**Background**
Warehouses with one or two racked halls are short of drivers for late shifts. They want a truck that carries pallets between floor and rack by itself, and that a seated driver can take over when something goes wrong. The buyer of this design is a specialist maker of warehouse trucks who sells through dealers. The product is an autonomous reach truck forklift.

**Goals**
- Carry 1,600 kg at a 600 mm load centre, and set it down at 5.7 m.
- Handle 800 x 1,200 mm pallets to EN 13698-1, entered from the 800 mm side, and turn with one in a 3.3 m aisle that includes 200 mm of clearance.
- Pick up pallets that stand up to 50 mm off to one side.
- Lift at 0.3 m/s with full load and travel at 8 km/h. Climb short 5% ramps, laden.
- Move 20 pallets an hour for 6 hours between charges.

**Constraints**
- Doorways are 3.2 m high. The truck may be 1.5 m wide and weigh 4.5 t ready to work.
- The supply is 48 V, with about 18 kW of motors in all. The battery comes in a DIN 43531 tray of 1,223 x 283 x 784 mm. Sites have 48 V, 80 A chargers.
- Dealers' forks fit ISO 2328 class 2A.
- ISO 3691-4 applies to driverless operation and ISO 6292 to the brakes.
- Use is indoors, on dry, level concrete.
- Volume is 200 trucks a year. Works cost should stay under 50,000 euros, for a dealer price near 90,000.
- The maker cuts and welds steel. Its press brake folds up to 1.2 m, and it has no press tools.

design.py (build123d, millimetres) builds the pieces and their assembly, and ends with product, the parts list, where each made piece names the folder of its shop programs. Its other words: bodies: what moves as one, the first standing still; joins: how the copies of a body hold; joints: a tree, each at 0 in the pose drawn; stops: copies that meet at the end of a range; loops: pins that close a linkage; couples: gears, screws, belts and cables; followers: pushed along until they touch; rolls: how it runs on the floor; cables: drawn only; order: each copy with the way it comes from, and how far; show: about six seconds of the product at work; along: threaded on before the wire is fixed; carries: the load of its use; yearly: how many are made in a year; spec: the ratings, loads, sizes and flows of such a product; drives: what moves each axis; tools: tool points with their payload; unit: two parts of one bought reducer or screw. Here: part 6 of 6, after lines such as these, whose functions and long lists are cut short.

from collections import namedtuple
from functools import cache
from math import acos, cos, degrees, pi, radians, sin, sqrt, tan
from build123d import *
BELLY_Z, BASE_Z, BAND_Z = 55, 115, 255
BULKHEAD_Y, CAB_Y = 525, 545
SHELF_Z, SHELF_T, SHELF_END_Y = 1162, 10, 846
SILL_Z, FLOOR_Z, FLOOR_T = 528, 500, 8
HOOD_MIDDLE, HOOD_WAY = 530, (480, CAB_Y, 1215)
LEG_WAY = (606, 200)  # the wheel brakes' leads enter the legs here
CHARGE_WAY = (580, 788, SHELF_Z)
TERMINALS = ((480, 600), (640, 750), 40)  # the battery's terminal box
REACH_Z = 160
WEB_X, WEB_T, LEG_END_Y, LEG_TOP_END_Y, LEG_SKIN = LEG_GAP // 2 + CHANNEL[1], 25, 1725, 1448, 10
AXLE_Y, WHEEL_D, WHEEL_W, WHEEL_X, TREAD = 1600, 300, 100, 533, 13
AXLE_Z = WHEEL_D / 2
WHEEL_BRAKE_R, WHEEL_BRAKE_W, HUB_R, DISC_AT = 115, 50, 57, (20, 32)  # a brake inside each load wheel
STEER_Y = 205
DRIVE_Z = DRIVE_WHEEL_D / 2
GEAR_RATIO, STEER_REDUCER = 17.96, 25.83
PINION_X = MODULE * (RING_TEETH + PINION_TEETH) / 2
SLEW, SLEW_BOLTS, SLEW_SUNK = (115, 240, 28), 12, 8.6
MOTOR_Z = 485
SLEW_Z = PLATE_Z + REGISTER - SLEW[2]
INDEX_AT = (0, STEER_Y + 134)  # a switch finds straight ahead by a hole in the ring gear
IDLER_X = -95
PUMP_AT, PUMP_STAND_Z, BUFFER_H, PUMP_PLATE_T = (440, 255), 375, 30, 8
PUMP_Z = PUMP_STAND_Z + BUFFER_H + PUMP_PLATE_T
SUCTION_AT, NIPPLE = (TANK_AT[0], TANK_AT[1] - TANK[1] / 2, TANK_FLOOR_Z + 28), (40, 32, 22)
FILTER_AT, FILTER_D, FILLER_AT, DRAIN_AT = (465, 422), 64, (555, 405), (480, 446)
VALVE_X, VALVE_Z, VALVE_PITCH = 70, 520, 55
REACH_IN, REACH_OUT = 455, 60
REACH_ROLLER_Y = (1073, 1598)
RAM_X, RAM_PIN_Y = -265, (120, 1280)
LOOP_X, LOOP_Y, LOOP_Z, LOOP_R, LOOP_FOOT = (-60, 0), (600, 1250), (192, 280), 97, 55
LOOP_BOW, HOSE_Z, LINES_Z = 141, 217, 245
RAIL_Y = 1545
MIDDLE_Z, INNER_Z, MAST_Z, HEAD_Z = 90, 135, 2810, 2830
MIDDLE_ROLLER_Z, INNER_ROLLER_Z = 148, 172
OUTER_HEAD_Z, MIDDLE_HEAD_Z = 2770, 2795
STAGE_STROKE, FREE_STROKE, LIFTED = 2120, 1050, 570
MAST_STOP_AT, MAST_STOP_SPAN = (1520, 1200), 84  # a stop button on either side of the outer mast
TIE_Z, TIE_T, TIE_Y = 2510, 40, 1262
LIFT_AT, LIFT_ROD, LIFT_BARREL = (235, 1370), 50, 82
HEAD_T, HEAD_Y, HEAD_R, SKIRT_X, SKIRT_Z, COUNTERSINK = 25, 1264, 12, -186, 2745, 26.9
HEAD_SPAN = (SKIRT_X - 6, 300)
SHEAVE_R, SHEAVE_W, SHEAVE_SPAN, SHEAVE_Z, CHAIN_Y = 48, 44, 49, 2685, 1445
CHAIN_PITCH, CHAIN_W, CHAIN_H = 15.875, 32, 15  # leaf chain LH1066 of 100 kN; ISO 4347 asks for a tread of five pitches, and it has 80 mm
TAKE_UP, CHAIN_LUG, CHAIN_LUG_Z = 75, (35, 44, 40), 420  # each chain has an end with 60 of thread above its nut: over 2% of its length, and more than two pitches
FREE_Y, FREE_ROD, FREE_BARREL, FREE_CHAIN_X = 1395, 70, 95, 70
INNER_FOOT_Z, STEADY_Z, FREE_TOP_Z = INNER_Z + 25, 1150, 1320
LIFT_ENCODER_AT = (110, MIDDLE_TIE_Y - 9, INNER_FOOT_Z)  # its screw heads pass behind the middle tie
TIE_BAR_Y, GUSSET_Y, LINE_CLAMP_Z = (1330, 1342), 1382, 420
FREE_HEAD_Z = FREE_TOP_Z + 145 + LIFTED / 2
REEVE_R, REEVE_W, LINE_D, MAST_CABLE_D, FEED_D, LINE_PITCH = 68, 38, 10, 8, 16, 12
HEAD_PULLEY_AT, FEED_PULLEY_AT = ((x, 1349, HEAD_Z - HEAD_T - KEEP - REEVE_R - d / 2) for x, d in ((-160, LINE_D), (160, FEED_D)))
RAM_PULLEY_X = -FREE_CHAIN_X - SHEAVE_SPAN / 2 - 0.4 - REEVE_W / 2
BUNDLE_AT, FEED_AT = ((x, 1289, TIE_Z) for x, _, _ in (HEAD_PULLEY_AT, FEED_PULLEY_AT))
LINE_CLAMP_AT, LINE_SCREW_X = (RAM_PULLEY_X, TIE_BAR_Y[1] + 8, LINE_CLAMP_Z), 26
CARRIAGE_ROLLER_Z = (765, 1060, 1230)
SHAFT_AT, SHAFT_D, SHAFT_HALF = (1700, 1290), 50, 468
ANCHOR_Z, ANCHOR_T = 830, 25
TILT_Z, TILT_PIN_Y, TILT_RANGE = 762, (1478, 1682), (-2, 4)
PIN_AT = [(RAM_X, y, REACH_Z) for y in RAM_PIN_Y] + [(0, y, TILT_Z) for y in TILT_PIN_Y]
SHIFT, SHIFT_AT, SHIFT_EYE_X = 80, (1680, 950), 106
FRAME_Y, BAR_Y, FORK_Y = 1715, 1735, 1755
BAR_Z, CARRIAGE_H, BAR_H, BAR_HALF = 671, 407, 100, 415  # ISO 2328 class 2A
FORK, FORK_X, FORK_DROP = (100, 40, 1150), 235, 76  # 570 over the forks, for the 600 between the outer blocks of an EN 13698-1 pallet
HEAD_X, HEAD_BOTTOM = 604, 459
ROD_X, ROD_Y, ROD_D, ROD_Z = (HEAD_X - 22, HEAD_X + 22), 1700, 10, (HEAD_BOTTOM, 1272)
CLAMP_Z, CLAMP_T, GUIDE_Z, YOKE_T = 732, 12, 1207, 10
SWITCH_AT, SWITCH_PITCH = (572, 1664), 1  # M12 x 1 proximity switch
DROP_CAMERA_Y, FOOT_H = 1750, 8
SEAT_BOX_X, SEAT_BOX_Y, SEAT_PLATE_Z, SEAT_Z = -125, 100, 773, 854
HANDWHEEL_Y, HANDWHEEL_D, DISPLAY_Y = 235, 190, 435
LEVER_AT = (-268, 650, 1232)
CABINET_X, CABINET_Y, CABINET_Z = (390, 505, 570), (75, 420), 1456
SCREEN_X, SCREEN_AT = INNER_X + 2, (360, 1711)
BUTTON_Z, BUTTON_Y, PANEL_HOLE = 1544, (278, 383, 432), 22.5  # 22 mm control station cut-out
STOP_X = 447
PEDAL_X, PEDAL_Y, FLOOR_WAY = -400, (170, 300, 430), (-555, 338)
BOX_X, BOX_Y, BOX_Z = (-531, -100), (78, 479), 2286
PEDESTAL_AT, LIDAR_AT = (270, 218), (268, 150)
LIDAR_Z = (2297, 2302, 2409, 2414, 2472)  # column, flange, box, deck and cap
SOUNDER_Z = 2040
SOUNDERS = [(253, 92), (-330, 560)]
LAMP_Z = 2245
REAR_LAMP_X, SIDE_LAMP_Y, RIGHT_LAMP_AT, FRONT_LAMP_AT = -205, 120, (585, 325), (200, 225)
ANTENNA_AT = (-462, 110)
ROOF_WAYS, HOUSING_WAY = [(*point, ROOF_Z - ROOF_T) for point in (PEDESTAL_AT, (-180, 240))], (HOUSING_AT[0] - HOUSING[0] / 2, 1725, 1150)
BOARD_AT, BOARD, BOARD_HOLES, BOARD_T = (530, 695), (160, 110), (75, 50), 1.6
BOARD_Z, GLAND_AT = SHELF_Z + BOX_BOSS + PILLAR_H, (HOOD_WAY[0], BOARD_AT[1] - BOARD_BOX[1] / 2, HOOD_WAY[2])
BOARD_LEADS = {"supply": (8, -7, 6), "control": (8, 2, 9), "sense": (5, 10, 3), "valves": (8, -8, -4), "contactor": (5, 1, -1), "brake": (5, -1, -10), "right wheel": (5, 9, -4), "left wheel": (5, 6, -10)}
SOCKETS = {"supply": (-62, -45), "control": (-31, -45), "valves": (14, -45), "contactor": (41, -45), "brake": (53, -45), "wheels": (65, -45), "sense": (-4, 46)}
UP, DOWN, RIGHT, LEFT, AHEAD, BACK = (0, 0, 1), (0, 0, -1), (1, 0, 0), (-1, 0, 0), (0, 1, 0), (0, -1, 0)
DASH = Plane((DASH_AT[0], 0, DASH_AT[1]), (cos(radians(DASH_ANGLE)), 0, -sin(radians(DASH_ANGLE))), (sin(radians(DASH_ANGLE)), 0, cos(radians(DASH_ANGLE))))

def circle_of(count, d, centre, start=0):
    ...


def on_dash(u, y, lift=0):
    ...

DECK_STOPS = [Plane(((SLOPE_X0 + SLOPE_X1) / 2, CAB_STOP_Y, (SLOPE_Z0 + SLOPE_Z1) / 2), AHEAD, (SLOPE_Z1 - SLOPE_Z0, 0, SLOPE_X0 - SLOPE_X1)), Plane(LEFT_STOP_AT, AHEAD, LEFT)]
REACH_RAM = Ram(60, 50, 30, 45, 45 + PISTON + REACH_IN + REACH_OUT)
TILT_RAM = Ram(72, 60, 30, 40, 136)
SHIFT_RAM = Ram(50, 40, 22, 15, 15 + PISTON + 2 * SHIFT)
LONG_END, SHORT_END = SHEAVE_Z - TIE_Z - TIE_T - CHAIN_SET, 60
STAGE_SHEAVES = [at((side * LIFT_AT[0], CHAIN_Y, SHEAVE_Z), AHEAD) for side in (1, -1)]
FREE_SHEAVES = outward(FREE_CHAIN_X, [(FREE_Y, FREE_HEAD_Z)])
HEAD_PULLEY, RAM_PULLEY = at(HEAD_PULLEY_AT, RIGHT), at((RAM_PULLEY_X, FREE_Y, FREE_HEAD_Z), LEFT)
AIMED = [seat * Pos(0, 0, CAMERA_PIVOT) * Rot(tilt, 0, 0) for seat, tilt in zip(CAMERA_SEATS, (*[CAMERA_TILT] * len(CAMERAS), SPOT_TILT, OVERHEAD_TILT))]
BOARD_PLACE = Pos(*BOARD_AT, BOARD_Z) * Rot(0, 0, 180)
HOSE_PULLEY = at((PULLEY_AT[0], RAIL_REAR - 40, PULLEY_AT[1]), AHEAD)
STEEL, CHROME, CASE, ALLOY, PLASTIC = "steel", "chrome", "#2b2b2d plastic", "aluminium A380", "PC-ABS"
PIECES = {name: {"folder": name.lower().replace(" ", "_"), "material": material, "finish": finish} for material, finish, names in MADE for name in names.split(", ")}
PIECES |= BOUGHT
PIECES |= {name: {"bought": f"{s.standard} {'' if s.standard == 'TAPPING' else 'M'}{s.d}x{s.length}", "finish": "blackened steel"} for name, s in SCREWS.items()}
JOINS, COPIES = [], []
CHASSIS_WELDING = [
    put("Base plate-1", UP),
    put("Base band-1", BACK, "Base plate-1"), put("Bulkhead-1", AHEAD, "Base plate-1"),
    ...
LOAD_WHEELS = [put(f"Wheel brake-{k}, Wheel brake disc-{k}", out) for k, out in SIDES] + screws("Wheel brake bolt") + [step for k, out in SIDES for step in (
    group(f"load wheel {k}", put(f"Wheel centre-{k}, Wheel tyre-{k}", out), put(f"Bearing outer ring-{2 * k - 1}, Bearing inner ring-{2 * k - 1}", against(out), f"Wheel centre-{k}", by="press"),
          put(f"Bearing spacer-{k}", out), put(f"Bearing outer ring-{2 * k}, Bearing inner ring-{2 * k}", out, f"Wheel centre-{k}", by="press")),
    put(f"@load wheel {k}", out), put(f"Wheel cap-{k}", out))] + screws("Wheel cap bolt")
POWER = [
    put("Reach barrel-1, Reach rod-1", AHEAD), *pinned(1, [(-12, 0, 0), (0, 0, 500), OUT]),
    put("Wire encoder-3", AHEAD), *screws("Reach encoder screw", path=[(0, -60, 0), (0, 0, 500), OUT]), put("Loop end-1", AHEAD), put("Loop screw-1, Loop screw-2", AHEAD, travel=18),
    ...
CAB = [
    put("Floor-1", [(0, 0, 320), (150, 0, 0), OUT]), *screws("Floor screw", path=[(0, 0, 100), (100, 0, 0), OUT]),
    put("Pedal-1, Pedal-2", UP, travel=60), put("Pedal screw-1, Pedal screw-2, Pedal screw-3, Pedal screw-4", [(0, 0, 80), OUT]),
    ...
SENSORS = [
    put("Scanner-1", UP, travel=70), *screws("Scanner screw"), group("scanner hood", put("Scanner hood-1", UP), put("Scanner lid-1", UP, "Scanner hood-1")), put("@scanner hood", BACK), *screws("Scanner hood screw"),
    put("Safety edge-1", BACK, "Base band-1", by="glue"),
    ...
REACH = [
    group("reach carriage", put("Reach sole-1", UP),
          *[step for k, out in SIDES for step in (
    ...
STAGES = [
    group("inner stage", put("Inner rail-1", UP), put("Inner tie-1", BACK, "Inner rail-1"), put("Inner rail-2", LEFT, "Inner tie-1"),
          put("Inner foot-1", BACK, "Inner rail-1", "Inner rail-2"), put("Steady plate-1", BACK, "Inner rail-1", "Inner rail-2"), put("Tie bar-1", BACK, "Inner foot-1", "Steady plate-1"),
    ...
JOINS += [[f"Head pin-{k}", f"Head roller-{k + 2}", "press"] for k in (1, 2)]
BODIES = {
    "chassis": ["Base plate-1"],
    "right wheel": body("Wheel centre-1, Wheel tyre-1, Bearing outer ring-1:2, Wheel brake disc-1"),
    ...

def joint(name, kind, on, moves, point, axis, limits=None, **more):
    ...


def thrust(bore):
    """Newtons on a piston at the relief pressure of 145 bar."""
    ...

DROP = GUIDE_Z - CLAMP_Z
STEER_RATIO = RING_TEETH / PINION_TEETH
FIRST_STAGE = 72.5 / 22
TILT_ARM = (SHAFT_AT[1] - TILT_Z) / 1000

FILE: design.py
# Cables, chains and hoses
#
# Supply rails
#   48 V, 425 A, 120 mm2: battery, 500 A plug, 425 A main fuse, 500 A contactor, then the inverter's B+ and B- studs; the inverter keeps the battery current under the fuse's
#   48 V, 50 A, 10 mm2: from the contactor through the steering fuse to the steering inverter; back to B-
#   48 V, 16 A: from the main fuse through the control fuse to the converter, and to the key inputs by which both inverters charge up before the contactor closes
#   48 V, 80 A, 25 mm2: the charging socket to the battery's charging outlet, whose relay and 100 A fuse guard these leads. The socket's pilot wakes the battery with the key off,
#     and the battery commands the charger by CAN. While a plug is in, the safety controller keeps the contactor open, the brakes on and the valves dead.
#   24 V, 20 A: converter, then the fuse block, whose branches reach their leads at the safety controller's terminals: valve board 15 A; computer, mast cable, and lamps
#     with sounders 3 A each; safety controller with its inputs, cab controls, screen with radio, and switch with lidar and cameras 2 A each
#   24 V, 15 A: the safety controller's relay, then the valve board; a stop button takes this rail away
#   Both poles run in cables, and the frame is isolated from the battery. On the 24 V side each lead holds all its cores. The key wakes the battery by the plug's pilot contacts.
# Drivers and inputs
#   traction motor and pump motor: the two halves of the inverter, three 50 mm2 phases each; traction encoder: inverter, and its second channel on to the safety controller
#   steering motor and its absolute encoder: steering inverter, by one hybrid cable; index switch: safety controller, which checks the angle by it
#   CAN joins the computer, the safety controller, the battery and both inverters; each inverter has its own lead, with two enable cores
#   handwheel sensor, display and pedals: inverter, which puts them on the bus; levers: safety controller
#   reach encoder: the bus, which it joins at the inverter; the safety controller reads both its channels, and those of the lift encoders
#   eight valve coils: low-side switches of the valve board, pulsed by the safety controller, which holds their currents by the board's shunts
#   contactor coil, motor brake and wheel brakes: low-side switches of the valve board, whose Zener clamps let them drop at once
#   six stop buttons, seat switch, plug-present switch, safety edge, scanner, start button and key: two-channel inputs of the safety controller, which drops the contactor, brakes and valves
#   lift pressure sensor: safety controller, which stops lowering when the chains go slack
#   The truck travels scanner first. Forks first it only creeps into a load by itself, at the 0.3 m/s of ISO 3691-4, which the safety controller watches.
#   While the mast is out, the safety controller holds the truck to 0.3 m/s either way, with a driver aboard too.
#   lidar, cameras, screen, radio and the mast cable's Ethernet pairs: network switch; lamps, spot, overhead sensor, sounders and call button: computer
#   lift encoders, tilt and shift sensors, pallet camera, proximity switch: mast cable and carriage node; the mast cable also holds the cores of the outer mast's two stop buttons
# Oil runs from the tank through the pump to the valve block and back through the filter. The block feeds the reach cylinder, the lift cylinders
# (the free lift from the top of the right one, which as a plunger cylinder is full of oil) and a pair of hoses to the carriage, where the diverter chooses tilt or side shift.
# Plugs, lugs, cable ties and the edge trim of the plates' openings are left out


def cable(d, finish, *way):
    """A cable laid round corners; a fourth number is a corner's radius. A name among them is the body that carries the following ones; after None they hang free."""
    body, corners, radii = "chassis", [], []
    for item in way:
        if item is None or isinstance(item, str):
            body = item
        else:
            x, y, z, *radius = item
            corners.append((body, Vector(x, y, z)))
            radii += radius or [3.1 * d]
    heads = [(b - a).normalized() for (_, a), (_, b) in zip(corners, corners[1:])]
    through = [(*corners[0], heads[0])]
    for (body, corner), radius, before, after in zip(corners[1:], radii[1:], heads, heads[1:]):
        reach = max(radius * tan(radians(before.get_angle(after)) / 2), 1)
        through += [(body, corner - before * reach, before), (body, corner + after * reach, after)] if body else []
    through.append((*corners[-1], heads[-1]))
    kept = [step for step, following in zip(through, through[1:]) if (following[1] - step[1]).length > 1] + through[-1:]
    return {"d": d, "finish": finish, "through": [[body, list(point), list(heading)] for body, point, heading in kept]}


def over(centre, across, body, r):
    """The corners of half a turn over a sheave, from the side that across points to."""
    top = Vector(centre) + Vector(UP) * r
    return [body, (*(top + Vector(across) * r), r), (*(top - Vector(across) * r), r)]


def reeved(centre, body):
    """Square onto a pulley from below, and half a turn over it toward the forks."""
    return [body, Vector(centre) + (0, -REEVE_R, -REEVE_R - 10), *over(centre, BACK, body, REEVE_R)]


def chain(*way):
    return cable(CHAIN_H, "#707074 steel", *way)  # the running length of a leaf chain is drawn round


def lead(d, *way):
    return cable(d, "black rubber", *way)


def hose(d, *way):
    return cable(d, "#1c1c1e rubber", *way)


def to_inverter(stud, y=420):
    """From the motor bay through the left bearer, down to one of the inverter's studs."""
    x, z = -560 + 30 * stud, 372 if stud == 1 else 378 - 13 * stud
    return [((-80, -25, 0, 25, 110, 125, 140)[stud - 1], y, z), (x, 405, z), (x, 405, 247)]


def to_controller(y, x=415):
    """Up the cabinet to the terminals on its wall."""
    return [(x + 40, y, 1470), (x, y, 1640), (x, y, 2007)]


def up_corner(lane, top):
    """From the footwell through the left bearer, under the seat and up the right front corner."""
    y = 452 + 8 * lane
    return [(-108, y, 406), (-108, y, 764), (442, y, 764), (442, y, top)]


def from_board(name, socket=None):
    """From a socket of the valve board through the box's gland and the hood's end: the lead's diameter, then its way."""
    d, u, v = BOARD_LEADS[name]
    plug, x, z = (BOARD_PLACE * Pos(*SOCKETS[socket or name], BOARD_T)).position, GLAND_AT[0] + u, GLAND_AT[2] + v
    return [d, plug, (plug.X, plug.Y, z, 12), (x, GLAND_AT[1] + 14, z, 8), (x, 505, z)]


def from_socket(u, v):
    """From the back of the charging socket down through the shelf."""
    x, y, _ = CHARGE_WAY
    return [(x + u, SHELF_END_Y - 30, HOOD_WAY[2] + v), (x + u, y - v, HOOD_WAY[2] + v, 18)]


def to_terminals(u, v):
    x, y, _ = CHARGE_WAY
    return [(x + u, y - v, 1122 - v, 18), (x + u, TERMINALS[1][1], 1122 - v)]


def from_deck(u, v, end):
    """Through the deck's floor, under the shelf and up to the safety controller."""
    x, y, _ = LEVER_AT
    return [(x + u, y + v, 1200), (x + u, y + v, 1118 + u), (400, 600 + v, 1118 + u), (460 + v, 560, 1118 + u), (460 + v, 500, 1118 + u), (460 + v, 492, 1400), *to_controller(*end)]


def along_leg(side):
    """Through the bulkhead and the leg's box to a wheel brake."""
    x, z = side * LEG_WAY[0], LEG_WAY[1]
    return [(x, 500, z), (x, 620, z), (side * (WEB_X + WEB_T + 4), 1300, AXLE_Z), (side * (WEB_X + WEB_T + 4), AXLE_Y - WHEEL_BRAKE_R, AXLE_Z)]


def to_roof_box(k, *end):
    """Along the guard's ribs and up into the roof box; k picks a place in the bundle."""
    u, v, _ = circle_of(12, 18, (0, 0, 0))[k]
    return [(-180 + v, 240 + u, 2149 + v), (-180 + v, 240 + u, 2196 + v), *end]


def rib_lane(k, x):
    return (x, *to_roof_box(k)[0][1:])


def to_switch(k):
    return to_roof_box(k, (-300, 165 + 6 * k, 2198), (-349, 165 + 6 * k, 2198))


def to_computer(k):
    return to_roof_box(k, (-215, 300 + 10 * k, 2205), (-264, 300 + 10 * k, 2205))


def from_aimed(k, depth):
    """Straight out of the back of a camera or spot lamp."""
    return [(AIMED[k] * Pos(0, v, -8)).position for v in (depth, depth + 22)]


def reach_loop(z):
    """In the energy chain, from its fixed end to the one on the reach carriage."""
    x = LOOP_X[1] + LOOP_BOW
    return [(x, LOOP_Y[0], z, LOOP_R), "reach carriage", (x, LOOP_Y[1], z, LOOP_R)]


def to_reach_loop(y, z):
    return [(-130, y, z), (-130, LOOP_Y[0], z), *reach_loop(z)]


def mast_line(k, d, start, *end):
    """One of three lines to the fork carriage, reeved like the chains so that its length stays the same."""
    step, side = k * 10.2, Vector(k * LINE_PITCH, 0, 0)
    head, ram = Vector(HEAD_PULLEY_AT) + side, Vector(RAM_PULLEY_X, FREE_Y, FREE_HEAD_Z) + side
    z, y, bundle = LINES_Z + step, 1350 - step, (BUNDLE_AT[0] + step / 2, BUNDLE_AT[1] + (3 if k else -6))
    return hose(d, *start, (*start[-1][:2], z), *to_reach_loop(start[-1][1], z), (-292, LOOP_Y[1], z), (-292, y, z), (-292, y, 1460), (-292, BUNDLE_AT[1] - step, 1560),
                (*bundle, 1720), (*bundle, TIE_Z + TIE_T + 20), *reeved(head, "middle stage"), "inner stage", (head.X, head.Y + REEVE_R, 330 + step),
                (ram.X, LINE_CLAMP_AT[1], 330 + step), (ram.X, LINE_CLAMP_AT[1], LINE_CLAMP_Z + 40), *reeved(ram, "free ram"), "fork carriage", (ram.X, ram.Y + REEVE_R, 890), *end)


RED, BLACK_RUBBER = "#a02018 rubber", "black rubber"
CHAINS = [
    *[chain("reach carriage", (side * (LIFT_AT[0] + SHEAVE_R), CHAIN_Y, SHEAVE_Z - 10), *over((side * LIFT_AT[0], CHAIN_Y, SHEAVE_Z), (side, 0, 0), "middle stage", SHEAVE_R),
            "inner stage", (side * (LIFT_AT[0] - SHEAVE_R), CHAIN_Y, CHAIN_LUG_Z + TAKE_UP + SHORT_END)) for side in (1, -1)],
    *[chain("inner stage", (side * FREE_CHAIN_X, FREE_Y - SHEAVE_R, STEADY_Z + TAKE_UP + SHORT_END), *over((side * FREE_CHAIN_X, FREE_Y, FREE_HEAD_Z), BACK, "free ram", SHEAVE_R),
            "fork carriage", (side * FREE_CHAIN_X, FREE_Y + SHEAVE_R, ANCHOR_Z + SHORT_END)) for side in (1, -1)],
    # The energy chain's links are drawn as its two side bands
    *[cable(10, CASE, (LOOP_X[1], LOOP_Y[0], z), *reach_loop(z), (LOOP_X[1], LOOP_Y[1], z)) for z in (LOOP_Z[0] + 5, LOOP_Z[1] - 5)],
]
POWER_CABLES = [
    *[cable(19, finish, (x, 640, 1119), (x, 500, 1119), (x, 500, 1040)) for x, finish in ((552, RED), (512, BLACK_RUBBER))],  # battery to plug
    cable(19, RED, (552, 506, 890), (552, 506, 727), (90, 506, 727), (5, 474, 727), (-82, 474, 727), (-82, 474, 385), (-318, 474, 385)),  # plug to main fuse
    cable(19, RED, (-360, 470, 385), (-470, 450, 385)),  # main fuse to contactor
    cable(19, RED, (-505, 453, 385), (-560, 405, 385), (-560, 405, 247)),  # contactor to B+
    lead(19, (512, 484, 890), (512, 484, 727), (150, 484, 727), (20, 420, 727), (-80, 420, 727), *to_inverter(1)),  # plug to B-
    *[lead(12, (x, STEER_Y + 120, 620), (x, 420, 620), *to_inverter(k)) for k, x in enumerate((-25, 0, 25), 2)],  # traction phases
    *[lead(12, (322, 280, z), (275, 280, z), (275, 420, z), (to_inverter(k)[0][0], 420, z), *to_inverter(k)) for k, z in enumerate((605, 590, 575), 5)],  # pump phases
    cable(6, RED, (-355, 479, 378), (-355, 477, 345), (-380, 477, 310)),  # main fuse to control fuse
    cable(6, RED, (-415, 478, 298), (-415, 478, 268), (-590, 478, 268), (-590, 300, 268), (-560, 235, 268), (-560, 235, 197)),  # converter plus
    lead(6, (-530, 398, 241), (-530, 235, 241), (-530, 235, 197)),  # converter minus
    cable(4, RED, (-415, 473, 305), (-415, 445, 305), (-415, 445, 235)),  # key input of the inverter
    cable(4, RED, (-408, 478, 305), (-400, 440, 290), (-315, 440, 252), (-315, 215, 252), (-315, 215, 165), (-334, 215, 165)),  # key input of the steering inverter
    cable(8, RED, (-505, 457, 378), (-505, 457, 340), (-505, 475, 312)),  # contactor to steering fuse
    cable(8, RED, (-542, 478, 305), (-584, 478, 305), (-584, 320, 305), (-415, 235, 305), (-415, 235, 197)),  # steering inverter plus
    lead(8, (-526, 399, 241), (-490, 335, 241), (-355, 335, 241), (-355, 235, 241), (-355, 235, 197)),  # steering inverter minus
    *[cable(10, finish, *from_socket(u, 0), *to_terminals(u, 0)) for u, finish in ((-6, RED), (6, BLACK_RUBBER))],  # charging
    lead(10, (PINION_X, STEER_Y + 55, 700), (PINION_X, 440, 700), (-55, 440, 700), (-55, 440, 402), (-290, 440, 402), (-290, 235, 402), (-385, 235, 402), (-385, 235, 197)),  # steering motor
    lead(8, (-500, 235, 197), (-500, 235, 406), (-420, 440, 406), (-330, 460, 406), *up_corner(1, 1400), (442, 400, 1440), (442, 180, 1440), (412, 180, 1640), (412, 180, 2007)),  # 24 V to the fuse block
    lead(8, (412, 191, 2050), (412, 239, 2050)),  # its branches
    lead(*from_board("supply"), (482, 480, 1380), *to_controller(295)),  # 24 V from the safety relay
]
CONTROL_CABLES = [
    lead(5, (-45, 310, 640), (-62, 310, 640), (-62, 452, 640), (-62, 452, 232), (-329, 452, 232)),  # traction encoder
    lead(6, (-340, 468, 235), (-340, 468, 406), *up_corner(2, 1420), *to_controller(355)),  # CAN and enable of the inverter
    lead(6, (-345, 270, 185), (-345, 270, 406), (-305, 270, 406), (-305, 452, 406), *up_corner(0, 1380), *to_controller(370)),  # CAN and enable of the steering inverter
    lead(5, (*INDEX_AT, MOTOR_Z + 16), (*INDEX_AT, 540), (60, INDEX_AT[1], 540), (60, INDEX_AT[1], 749), (150, 469, 749), (452, 469, 749), (452, 469, 1400), *to_controller(345, 428)),  # index switch
    lead(5, (532, 640, 1130), (532, 514, 1130), (532, 514, 1040)),  # battery's CAN and wake line to the pilot contacts
    lead(5, (532, 488, 1040), (532, 488, 1380), *to_controller(315, 428)),  # and on from them
    lead(*from_board("control"), (494, 490, 1380), *to_controller(340)),  # outputs to the valve board
    lead(*from_board("sense"), (506, 490, 1380), *to_controller(330, 428)),  # its shunts
    lead(*from_board("valves"), (461, 480, 1100), (461, 469, 735), (200, 469, 735), (200, 469, 660), (171, 479, 660)),  # valve coils
    lead(*from_board("contactor"), *reversed(up_corner(3, 1130)), (-444, 476, 406)),  # contactor coil
    lead(*from_board("brake"), (452, 461, 1060), (452, 461, 749), (230, 461, 749), (100, 330, 749), (53, STEER_Y + 53, 749)),  # motor brake
    lead(*from_board("right wheel", "wheels"), (LEG_WAY[0] + 4, 470, 1160), (LEG_WAY[0] + 4, 500, 900), *along_leg(1)),  # right wheel brake
    lead(*from_board("left wheel", "wheels"), (462, 500, 1170), *reversed(up_corner(4, 1100)), (-260, 484, 406), (-300, 484, 432), (-LEG_WAY[0], 500, 432), *along_leg(-1)),  # left one

    *[lead(4, (PEDAL_X, y, FLOOR_Z + FLOOR_T), (PEDAL_X, y, 450), (-395 + k * 10, 350, 430), (-395 + k * 10, 350, 235)) for k, y in enumerate(PEDAL_Y)],
    *[lead(4, (-575, 360 + v, 235), (-575, 360 + v, 380), (FLOOR_WAY[0], FLOOR_WAY[1] + v, 450), (FLOOR_WAY[0], FLOOR_WAY[1] + v, 540), (-580, 400 + v, 660), (-580, 400 + v, 800), (-555, 400 + v, 900), (-555, 400 + v, 1250), on_dash(u, y, -50), on_dash(u, y))
      for v, u, y in ((-2.2, 0, HANDWHEEL_Y), (2.2, -75, DISPLAY_Y))],
    lead(5, LEVER_AT, *from_deck(0, 0, (325,))),  # levers
    *[lead(4, *[seat.from_local_coords((0, 0, z)) for z in (-35, -55)], (LEVER_AT[0] - 5, LEVER_AT[1] + v, 1208, 5), *from_deck(-5, v, (y, 403)))
      for seat, v, y in zip(DECK_STOPS, (-3, 3), (250, 270))],  # stop buttons in the deck
    lead(4, (200, 300, SEAT_Z), (200, 300, 815), (470, 380, 815), (470, 380, 1400), *to_controller(290, 403)),  # seat switch
    lead(4, *from_socket(0, 9), *to_terminals(0, 9)),  # pilot and CAN of the charging socket
    lead(4, *from_socket(0, -9), (CHARGE_WAY[0], CHARGE_WAY[1] + 9, 1145, 6), (590, 770, 1145), (590, 560, 1145), (590, 552, 1128, 6), (590, 495, 1128), (520, 480, 1380), *to_controller(310, 403)),  # plug present
    lead(4, (VALVE_X + 135, 480, 600), (236, 480, 600), (236, 476, 742), (448, 476, 742), (448, 476, 1400), *to_controller(330, 403)),  # lift pressure sensor
    lead(4, (30, 563, 130), (75, 563, 130), (75, 563, 200), (75, 445, 200), (-150, 445, 200), (-185, 445, 225), (-329, 445, 225)),  # reach encoder
    *[lead(4, *start, (0, 13, z), (130, 15, z), (480, 58, z), (x, 110, z), (x, 110, 1400), *to_controller(y))
      for start, z, x, y in (([(0, -36, 205)], 205, 540, 245), ([(0, -13, BASE_Z), (0, -13, 128)], 128, 546, 255))],  # scanner, safety edge
    lead(5, (STOP_X, CABINET_Y[0] + 42, BUTTON_Z), (STOP_X, 265, BUTTON_Z), *to_controller(265)[1:]),
    *[lead(5, (SCREEN_X - 37, y, BUTTON_Z), (470, y, BUTTON_Z), *to_controller(end, 428)[1:]) for y, end in zip(BUTTON_Y, (278, 375))],
    lead(4, (SCREEN_X - 37, BUTTON_Y[2], BUTTON_Z), (565, BUTTON_Y[2], BUTTON_Z), (565, BUTTON_Y[2], 1440), (470, 360, 1440), *to_controller(360, 428)[1:]),
]
ROOF_CABLES = [
    lead(8, (425, 255, 2092), (425, 240, 2149), (-180, 240, 2149), (-180, 240, 2225), (-180, 290, 2225), (-264, 290, 2225)),  # 24 V branches and bus to the computer
    lead(4, (SCREEN_X + 5, *SCREEN_AT), (590, *SCREEN_AT), (520, 300, 1760), (520, 260, 2110), rib_lane(0, 470), *to_switch(0)),
    lead(4, (SCREEN_X + 5, 318, 1980), (560, 318, 1980), (530, 260, 2110), rib_lane(1, 470), *to_switch(1)),  # radio
    lead(4, (*LIDAR_AT, LIDAR_Z[4]), (*LIDAR_AT, 2445), (*PEDESTAL_AT, 2430), (*PEDESTAL_AT, 2155), rib_lane(2, 230), *to_switch(2)),
    lead(4, *from_aimed(0, 26), (140, 150, 2205), (140, 160, 2155), rib_lane(3, 120), *to_switch(3)),
    lead(4, *from_aimed(1, 26), (520, 360, 2200), (500, 340, 2150), rib_lane(4, 470), *to_switch(4)),
    lead(4, *from_aimed(2, 26), (-541, 395, 2280), (-552, 400, 2196), (-505, 400, 2196), (-505, 195, 2196), (-451, 195, 2196)),
    lead(4, (428, 304, 2007), (428, 304, 1965), (460, 300, 1965), (460, 270, 2110), rib_lane(10, 450), *to_switch(10)),  # the mast cable's Ethernet pairs, on from its socket, for the pallet camera
    lead(4, *from_aimed(3, 20), (-60, 150, 2205), (-60, 160, 2155), rib_lane(5, -80), *to_computer(5)),
    lead(4, *from_aimed(4, 20), (40, 150, 2205), (40, 160, 2155), rib_lane(6, 35), *to_computer(6)),
    lead(4, (RIGHT_LAMP_AT[0] - 42, RIGHT_LAMP_AT[1], LAMP_Z), (515, RIGHT_LAMP_AT[1], LAMP_Z), (515, 320, 2150), rib_lane(7, 470), *to_computer(7)),
    lead(4, (FRONT_LAMP_AT[0], FRONT_LAMP_AT[1] - 42, LAMP_Z), (FRONT_LAMP_AT[0], 160, LAMP_Z), (152, 180, 2215), (152, 180, 2155), rib_lane(11, 150), *to_computer(11)),
    lead(4, (208, SOUNDERS[0][1], 2080), (208, 110, 2080), (208, 110, 2149), rib_lane(8, 208), *to_computer(8)),
    lead(4, (-264, 566, SOUNDER_Z + 15), (-248, 566, SOUNDER_Z + 15), (-248, 566, 2149), (-248, 240, 2145), *to_computer(9)),
    lead(4, (-614, 200, 1592), (-614, 200, 2149), (-480, 240, 2149), (-190, 240, 2149), (-190, 240, 2210), (-215, 275, 2210), (-264, 275, 2210)),  # call button
    lead(4, (REAR_LAMP_X, BOX_Y[0] + 42, LAMP_Z), (REAR_LAMP_X, 190, LAMP_Z), (-290, 225, 2240), (-290, 265, 2240)),
    lead(4, (BOX_X[0] + 42, SIDE_LAMP_Y, LAMP_Z), (-440, SIDE_LAMP_Y + 5, LAMP_Z), (-440, 265, 2240)),
    lead(3, (*ANTENNA_AT, BOX_Z - 12), (*ANTENNA_AT, 2260), (-420, 200, 2235), (-420, 265, 2235)),
    lead(4, (-400, 230, 2198), (-400, 265, 2198)),  # switch to computer
]
MAST_CABLES = [
    mast_line(1, MAST_CABLE_D, [*reversed(to_controller(310)), (471, 468, 1380), (471, 468, 722), (228, 468, 722), (228, 468, 520), (228, 500, 400)], (RAM_PULLEY_X + LINE_PITCH, 1515, 890), (-95, 1577, 1165), (-51, 1577, 1165)),
    *[cable(1, "steel", *way) for way in (("reach carriage", (245, 1306, TIE_Z), "middle stage", (245, 1306, HEAD_Z - HEAD_T)),  # wires of the three encoders
                                          ("inner stage", (100, 1434, INNER_FOOT_Z + 36), "fork carriage", (100, 1434, ANCHOR_Z - ANCHOR_T)),
                                          ((0, CAB_Y + 36, 130), "reach carriage", (0, LOOP_Y[1] + LOOP_FOOT, 130)))],
    lead(4, "reach carriage", (215, 1311, TIE_Z - 10), (-40, 1311, TIE_Z - 10), (-100, 1292, TIE_Z - 34), (-151, 1292, TIE_Z - 34)),  # the lift encoders branch off the mast cable
    lead(4, "inner stage", Vector(LIFT_ENCODER_AT) + (0, -18, 20), (LIFT_ENCODER_AT[0], 1345, 180), (-70, 1345, 180), (-70, 1350, 385), (-98, 1350, 385)),
    lead(4, "reach carriage", (345, MAST_STOP_AT[0] - 34, MAST_STOP_AT[1]), (345, 1400, MAST_STOP_AT[1]), (318, 1400, MAST_STOP_AT[1] - 40), (318, 1400, 284), (318, 1310, 284),
         (-150, 1310, 284), (-150, 1250, 284), (-150, 1250, 259)),  # and so do the stop buttons on the outer mast
    lead(4, "reach carriage", (-345, MAST_STOP_AT[0] - 34, MAST_STOP_AT[1]), (-345, 1340, MAST_STOP_AT[1]), (-296, 1340, MAST_STOP_AT[1])),
    lead(4, "fork carriage", (0, 1577, 1130), (0, 1577, 910)),  # diverter coil
    lead(4, "fork carriage", (45, 1577, 1130), (45, 1577, 1050), (45, 1636, 1050), (45, 1636, 788), "tilt barrel", (45, 1605, 788), (25, 1605, 788)),  # tilt sensor
    lead(4, "fork carriage", (-45, 1577, 1130), (-45, 1577, 1050), None, (-42, 1630, 1050), "tilt frame", (-50, 1635, SHIFT_AT[1]), (-50, SHIFT_AT[0] - 25, SHIFT_AT[1])),  # shift sensor
    lead(5, "fork carriage", (51, 1577, 1165), (100, 1577, 1165), (100, 1577, 1040), (100, 1639, 1040), (255, 1639, 1040), None, (380, 1652, 900), "forks", (515, 1639, 1100), (515, *HOUSING_WAY[1:]),
         (HEAD_X, *HOUSING_WAY[1:]), "drop sensor", (HEAD_X, DROP_CAMERA_Y, 600), (HEAD_X, DROP_CAMERA_Y, HEAD_BOTTOM + 57)),  # pallet camera; inside the housing the lead is coiled
    lead(3, "drop sensor", (*SWITCH_AT, CLAMP_Z - 45), (*SWITCH_AT, 660), (SWITCH_AT[0], 1725, 600), (HEAD_X - 2, DROP_CAMERA_Y, 585)),  # proximity switch
    *[lead(4, "fork carriage", (side * 30, 1577, 1130), (side * 30, 1577, 1070), (side * 110, 1630, 1070), None, (side * 110, 1680, 1190), "forks", (side * 110, 1770, 1120), (side * (FORK_X - 50), 1770, 1120))
      for side in (1, -1)],
]
HOSES = [
    hose(NIPPLE[0], Vector(SUCTION_AT) + Vector(BACK) * NIPPLE[2], (*PUMP_AT, SUCTION_AT[2], 90), (*PUMP_AT, PUMP_Z - 135)),  # suction, a moulded elbow
    hose(20, (PUMP_AT[0] - 45, PUMP_AT[1], 290), (295, PUMP_AT[1], 290), (295, 355, 325), (295, 355, 545), (165, 355, 545), (165, BULKHEAD_Y - 65, 545)),  # pressure
    hose(16, (VALVE_X + 135, 495, 570), (262, 495, 570), (262, FILTER_AT[1], 742), (FILTER_AT[0] - 36, FILTER_AT[1], 742)),  # return
    hose(12, (-45, 467, VALVE_Z), (-45, 467, 268), (RAM_X, 467, 268), (RAM_X, 175, 268), (RAM_X, 175, REACH_Z + 30)),  # reach, out
    hose(12, (-45, 481, VALVE_Z), (-45, 481, 268), (-150, 481, 268), (-200, 481, 234), (RAM_X, 481, 232), (RAM_X, 720, 232), (RAM_X, 720, REACH_Z + 30)),  # reach, in
    hose(20, (170, 472, VALVE_Z), (170, 472, HOSE_Z), *to_reach_loop(472, HOSE_Z), (-LIFT_AT[0], LOOP_Y[1], HOSE_Z), (-LIFT_AT[0], LIFT_AT[1] - LIFT_BARREL / 2, HOSE_Z)),  # lift
    hose(16, "reach carriage", (206, 1341, 108), (150, 1290, 108), (-150, 1290, 108), (-206, 1341, 108)),
    hose(FEED_D, "reach carriage", (212, 1345, 2250), (*FEED_AT[:2], 2250), (*FEED_AT[:2], TIE_Z + TIE_T + 20), *reeved(FEED_PULLEY_AT, "middle stage"),
         "inner stage", (FEED_AT[0], FEED_PULLEY_AT[1] + REEVE_R, 400), (FREE_BARREL / 2, FREE_Y, 400)),  # free lift, reeved like the stage chains
    hose(10, "middle stage", (-220, 1350, 2700), (-202, 1326, 2700, 15), (-202, 1326, HEAD_Z - 12, 8), (HEAD_SPAN[0], 1316, HEAD_Z - 12)),  # from the left ram to a bleed screw in the head
    *[mast_line(k, LINE_D, [(x, 472, VALVE_Z)], (RAM_PULLEY_X + k * LINE_PITCH, y, 890), (-46, y, 890)) for k, x, y in ((-1, 100, 1570), (0, 85, 1545))],
    *[hose(8, "fork carriage", (side * 30, 1590, 880), (side * 65, 1641, 880), (side * 65, 1641, TILT_Z), "tilt barrel", (side * 65, y, TILT_Z), (side * 36, y, TILT_Z)) for side, y in ((1, 1530), (-1, 1588))],
    hose(8, "fork carriage", (20, 1545, 910), (20, 1545, 1010), None, (5, 1600, 1030), "tilt frame", (-15, 1625, SHIFT_AT[1]), (-15, SHIFT_AT[0] - 25, SHIFT_AT[1])),  # side shift
    hose(8, "fork carriage", (-20, 1545, 910), (-20, 1545, 1010), None, (-60, 1610, 1010), "tilt frame", (-120, 1650, 1010), (-180, SHIFT_AT[0], 1010), (-180, SHIFT_AT[0], SHIFT_AT[1] + 25)),
]
CABLES = CHAINS + POWER_CABLES + CONTROL_CABLES + ROOF_CABLES + MAST_CABLES + HOSES


product = {
    "name": "Autonomous reach truck, 1.6 t",
    "yearly": 200,
    "pieces": PIECES,
    "bodies": BODIES,
    "joins": JOINS,
    "joints": [
        # The steered head turns all round: no cable crosses it
        joint("steer", "hinge", "chassis", "steered head", (0, STEER_Y, SLEW_Z + SLEW[2] / 2), UP),
        joint("drive", "hinge", "steered head", "drive wheel", (0, STEER_Y, DRIVE_Z), LEFT),
        joint("gearbox idler", "hinge", "steered head", "idler", (IDLER_X, STEER_Y, 310), UP),
        joint("traction rotor", "hinge", "chassis", "rotor", (0, STEER_Y, MOTOR_Z), UP),
        joint("steering pinion", "hinge", "chassis", "pinion", (PINION_X, STEER_Y, MOTOR_Z), UP),
        joint("right wheel", "hinge", "chassis", "right wheel", (WHEEL_X + WHEEL_W / 2, AXLE_Y, AXLE_Z), LEFT),
        joint("left wheel", "hinge", "chassis", "left wheel", (-WHEEL_X - WHEEL_W / 2, AXLE_Y, AXLE_Z), LEFT),
        joint("handwheel", "hinge", "chassis", "handwheel", on_dash(0, HANDWHEEL_Y, 10), DASH.z_dir, holds_by=["Steering shaft-1", "Steering sensor-1"]),
        joint("reach", "slide", "chassis", "reach carriage", (0, sum(REACH_ROLLER_Y) / 2, REACH_Z), AHEAD, (-REACH_IN, REACH_OUT)),
        joint("reach barrel", "hinge", "chassis", "reach barrel", PIN_AT[0], RIGHT),
        joint("reach rod", "slide", "reach barrel", "reach rod", (RAM_X, RAM_PIN_Y[0] + REACH_RAM.top, REACH_Z), AHEAD, (-REACH_IN, REACH_OUT)),
        joint("main lift", "slide", "reach carriage", "middle stage", (0, RAIL_Y, (MIDDLE_ROLLER_Z + OUTER_HEAD_Z) / 2), UP, (0, STAGE_STROKE)),
        joint("inner lift", "slide", "middle stage", "inner stage", (0, RAIL_Y, (INNER_ROLLER_Z + MIDDLE_HEAD_Z) / 2), UP, (0, STAGE_STROKE)),
        joint("free lift", "slide", "inner stage", "fork carriage", (0, RAIL_Y, CARRIAGE_ROLLER_Z[1]), UP, (-LIFTED, 2 * FREE_STROKE - LIFTED)),
        joint("free ram", "slide", "inner stage", "free ram", (0, FREE_Y, FREE_TOP_Z), UP, (-LIFTED / 2, FREE_STROKE - LIFTED / 2)),
        *[joint(f"sheave {k}", "hinge", "middle stage", f"sheave {k}", place.position, AHEAD) for k, place in enumerate(STAGE_SHEAVES, 1)],
        *[joint(f"sheave {k}", "hinge", "free ram", f"sheave {k}", place.position, RIGHT) for k, place in enumerate(FREE_SHEAVES, 3)],
        joint("head pulley", "hinge", "middle stage", "head pulley", HEAD_PULLEY.position, RIGHT),
        joint("feed pulley", "hinge", "middle stage", "feed pulley", FEED_PULLEY_AT, RIGHT),
        joint("ram pulley", "hinge", "free ram", "ram pulley", RAM_PULLEY.position, RIGHT),
        joint("hose pulley", "hinge", "inner stage", "hose pulley", (HOSE_PULLEY * Pos(0, 0, 20)).position, AHEAD),
        joint("tilt", "hinge", "fork carriage", "tilt frame", (0, *SHAFT_AT), RIGHT, TILT_RANGE),
        joint("tilt barrel", "hinge", "fork carriage", "tilt barrel", PIN_AT[2], RIGHT),
        joint("tilt rod", "slide", "tilt barrel", "tilt rod", (0, TILT_PIN_Y[0] + TILT_RAM.top, TILT_Z), AHEAD, (-23, 43)),
        # The controller centres the forks before it lowers them below the legs' tops, unless the mast is right out, so that they pass between the legs
        joint("side shift", "slide", "tilt frame", "forks", (0, *SHAFT_AT), RIGHT, (-SHIFT, SHIFT)),
        joint("sensor drop", "slide", "forks", "drop sensor", (HEAD_X, ROD_Y, (GUIDE_Z + ROD_Z[1]) / 2), UP, (0, DROP)),
    ],
    "stops": [{"joint": name, "at": end, "between": [f"{ram} rod-1", f"{ram} barrel-1"]} for name, ram, ends in (
        ("reach", "Reach", (-REACH_IN, REACH_OUT)), ("main lift", "Lift", (0, STAGE_STROKE)), ("side shift", "Shift", (-SHIFT, SHIFT)), ("free lift", "Free", (-LIFTED, 2 * FREE_STROKE - LIFTED))) for end in ends] + [
        {"joint": "sensor drop", "at": 0, "between": ["Rod yoke-1", "Rod guide-1"]}, {"joint": "sensor drop", "at": DROP, "between": ["Rod clamp-1", "Rod guide-1"]}],
    "loops": [{"between": pair, "at": list(pin), "axis": list(RIGHT)} for pair, pin in ((["reach rod", "reach carriage"], PIN_AT[1]), (["tilt rod", "tilt frame"], PIN_AT[3]))],
    "couples": [
        {"follows": "steering pinion", "drive": "steer", "ratio": -STEER_RATIO, "between": ["Steering pinion-1", "Ring gear-1"]},
        {"follows": "gearbox idler", "drive": "drive", "ratio": GEAR_RATIO / FIRST_STAGE, "between": ["Gearbox idler-1", "Gearbox output-1"], "unit": True},
        {"follows": "traction rotor", "drive": "gearbox idler", "ratio": -FIRST_STAGE, "between": ["Gearbox input-1", "Gearbox idler-1"], "unit": True},
        {"follows": "inner lift", "drive": "main lift", "ratio": 1, "cable": True},
        {"follows": "free ram", "drive": "free lift", "ratio": 0.5, "cable": True},  # the ram leads, and its chains lift the carriage twice as far
    ],
    "followers": [{"joint": "sensor drop", "between": ["Ball foot-3", "Striker-1"], "toward": -1}],
    "rolls": {"along": list(AHEAD), "wheels": [["drive", "Drive tyre-1"], ["right wheel", "Wheel tyre-1"], ["left wheel", "Wheel tyre-2"]], "driven_by": "drive"},
    "drives": [
        {"joint": "drive", "by": ["Traction motor-1", "Traction rotor-1"], "rated": round(24 * GEAR_RATIO * 0.94), "peak": 900, "speed": round(degrees(2600 / DRIVE_Z)), "brake": True, "with": "steer"},
        {"joint": "steer", "by": ["Steering motor-1", "Steering output-1"], "rated": round(2.5 * STEER_REDUCER * STEER_RATIO * 0.85), "peak": 650, "speed": 90},
        {"joint": "reach", "by": ["Reach barrel-1", "Reach rod-1"], "rated": thrust(REACH_RAM.bore) - thrust(REACH_RAM.rod), "peak": thrust(REACH_RAM.bore), "speed": 200, "brake": True},
        {"joint": "main lift", "by": ["Lift barrel-1", "Lift rod-1"], "rated": 2 * thrust(LIFT_ROD), "peak": 2 * thrust(LIFT_ROD), "speed": 190, "brake": True},
        {"joint": "free lift", "by": ["Free barrel-1", "Free rod-1"], "rated": thrust(FREE_ROD) // 2, "peak": thrust(FREE_ROD) // 2, "speed": 390, "brake": True},
        {"joint": "tilt", "by": ["Tilt barrel-1", "Tilt rod-1"], "rated": round(thrust(TILT_RAM.bore) * TILT_ARM), "peak": round(thrust(TILT_RAM.bore) * TILT_ARM), "speed": 3, "brake": True},
        {"joint": "side shift", "by": ["Shift barrel-1", "Shift rod-1"], "rated": thrust(SHIFT_RAM.bore) - thrust(SHIFT_RAM.rod), "peak": thrust(SHIFT_RAM.bore), "speed": 100, "brake": True},
    ],
    "tools": [{"on": "Fork-1", "at": [0, FORK_Y + FORK[1] + 600, BAR_Z - FORK_DROP + 45], "payload_kg": 1600}],
    "carries": [{"on": ["Fork-1", "Fork-2"], "newtons": 15700}, {"on": ["Seat-1"], "newtons": 1000}],
    "cables": CABLES,
    "order": CHASSIS_WELDING + LOAD_WHEELS + POWER + CAB + SENSORS + REACH + STAGES,
    "show": [
        {"move": {"reach": -REACH_IN, "free lift": -400, "steer": 60, "handwheel": 180}, "seconds": 1},
        {"move": {"steer": 0, "handwheel": 0}, "seconds": 0.5},
        {"move": {"drive": 240}, "seconds": 1},
        {"move": {"free lift": 2 * FREE_STROKE - LIFTED}, "seconds": 1},
        {"move": {"main lift": 1200}, "seconds": 1},
        {"move": {"reach": REACH_OUT, "side shift": 60}, "seconds": 0.8},
        {"move": {"tilt": 4, "side shift": 0, "reach": -REACH_IN}, "seconds": 0.8},
        {"move": {"main lift": 0}, "seconds": 0.7},
        {"move": {"free lift": 0, "tilt": 0, "reach": 0, "drive": 0}, "seconds": 1},
    ],
    "spec": {"grams": 3900000, "size": [None, None, HEAD_Z], "volts": 48, "watts": 18000, "run_hours": 6},
}
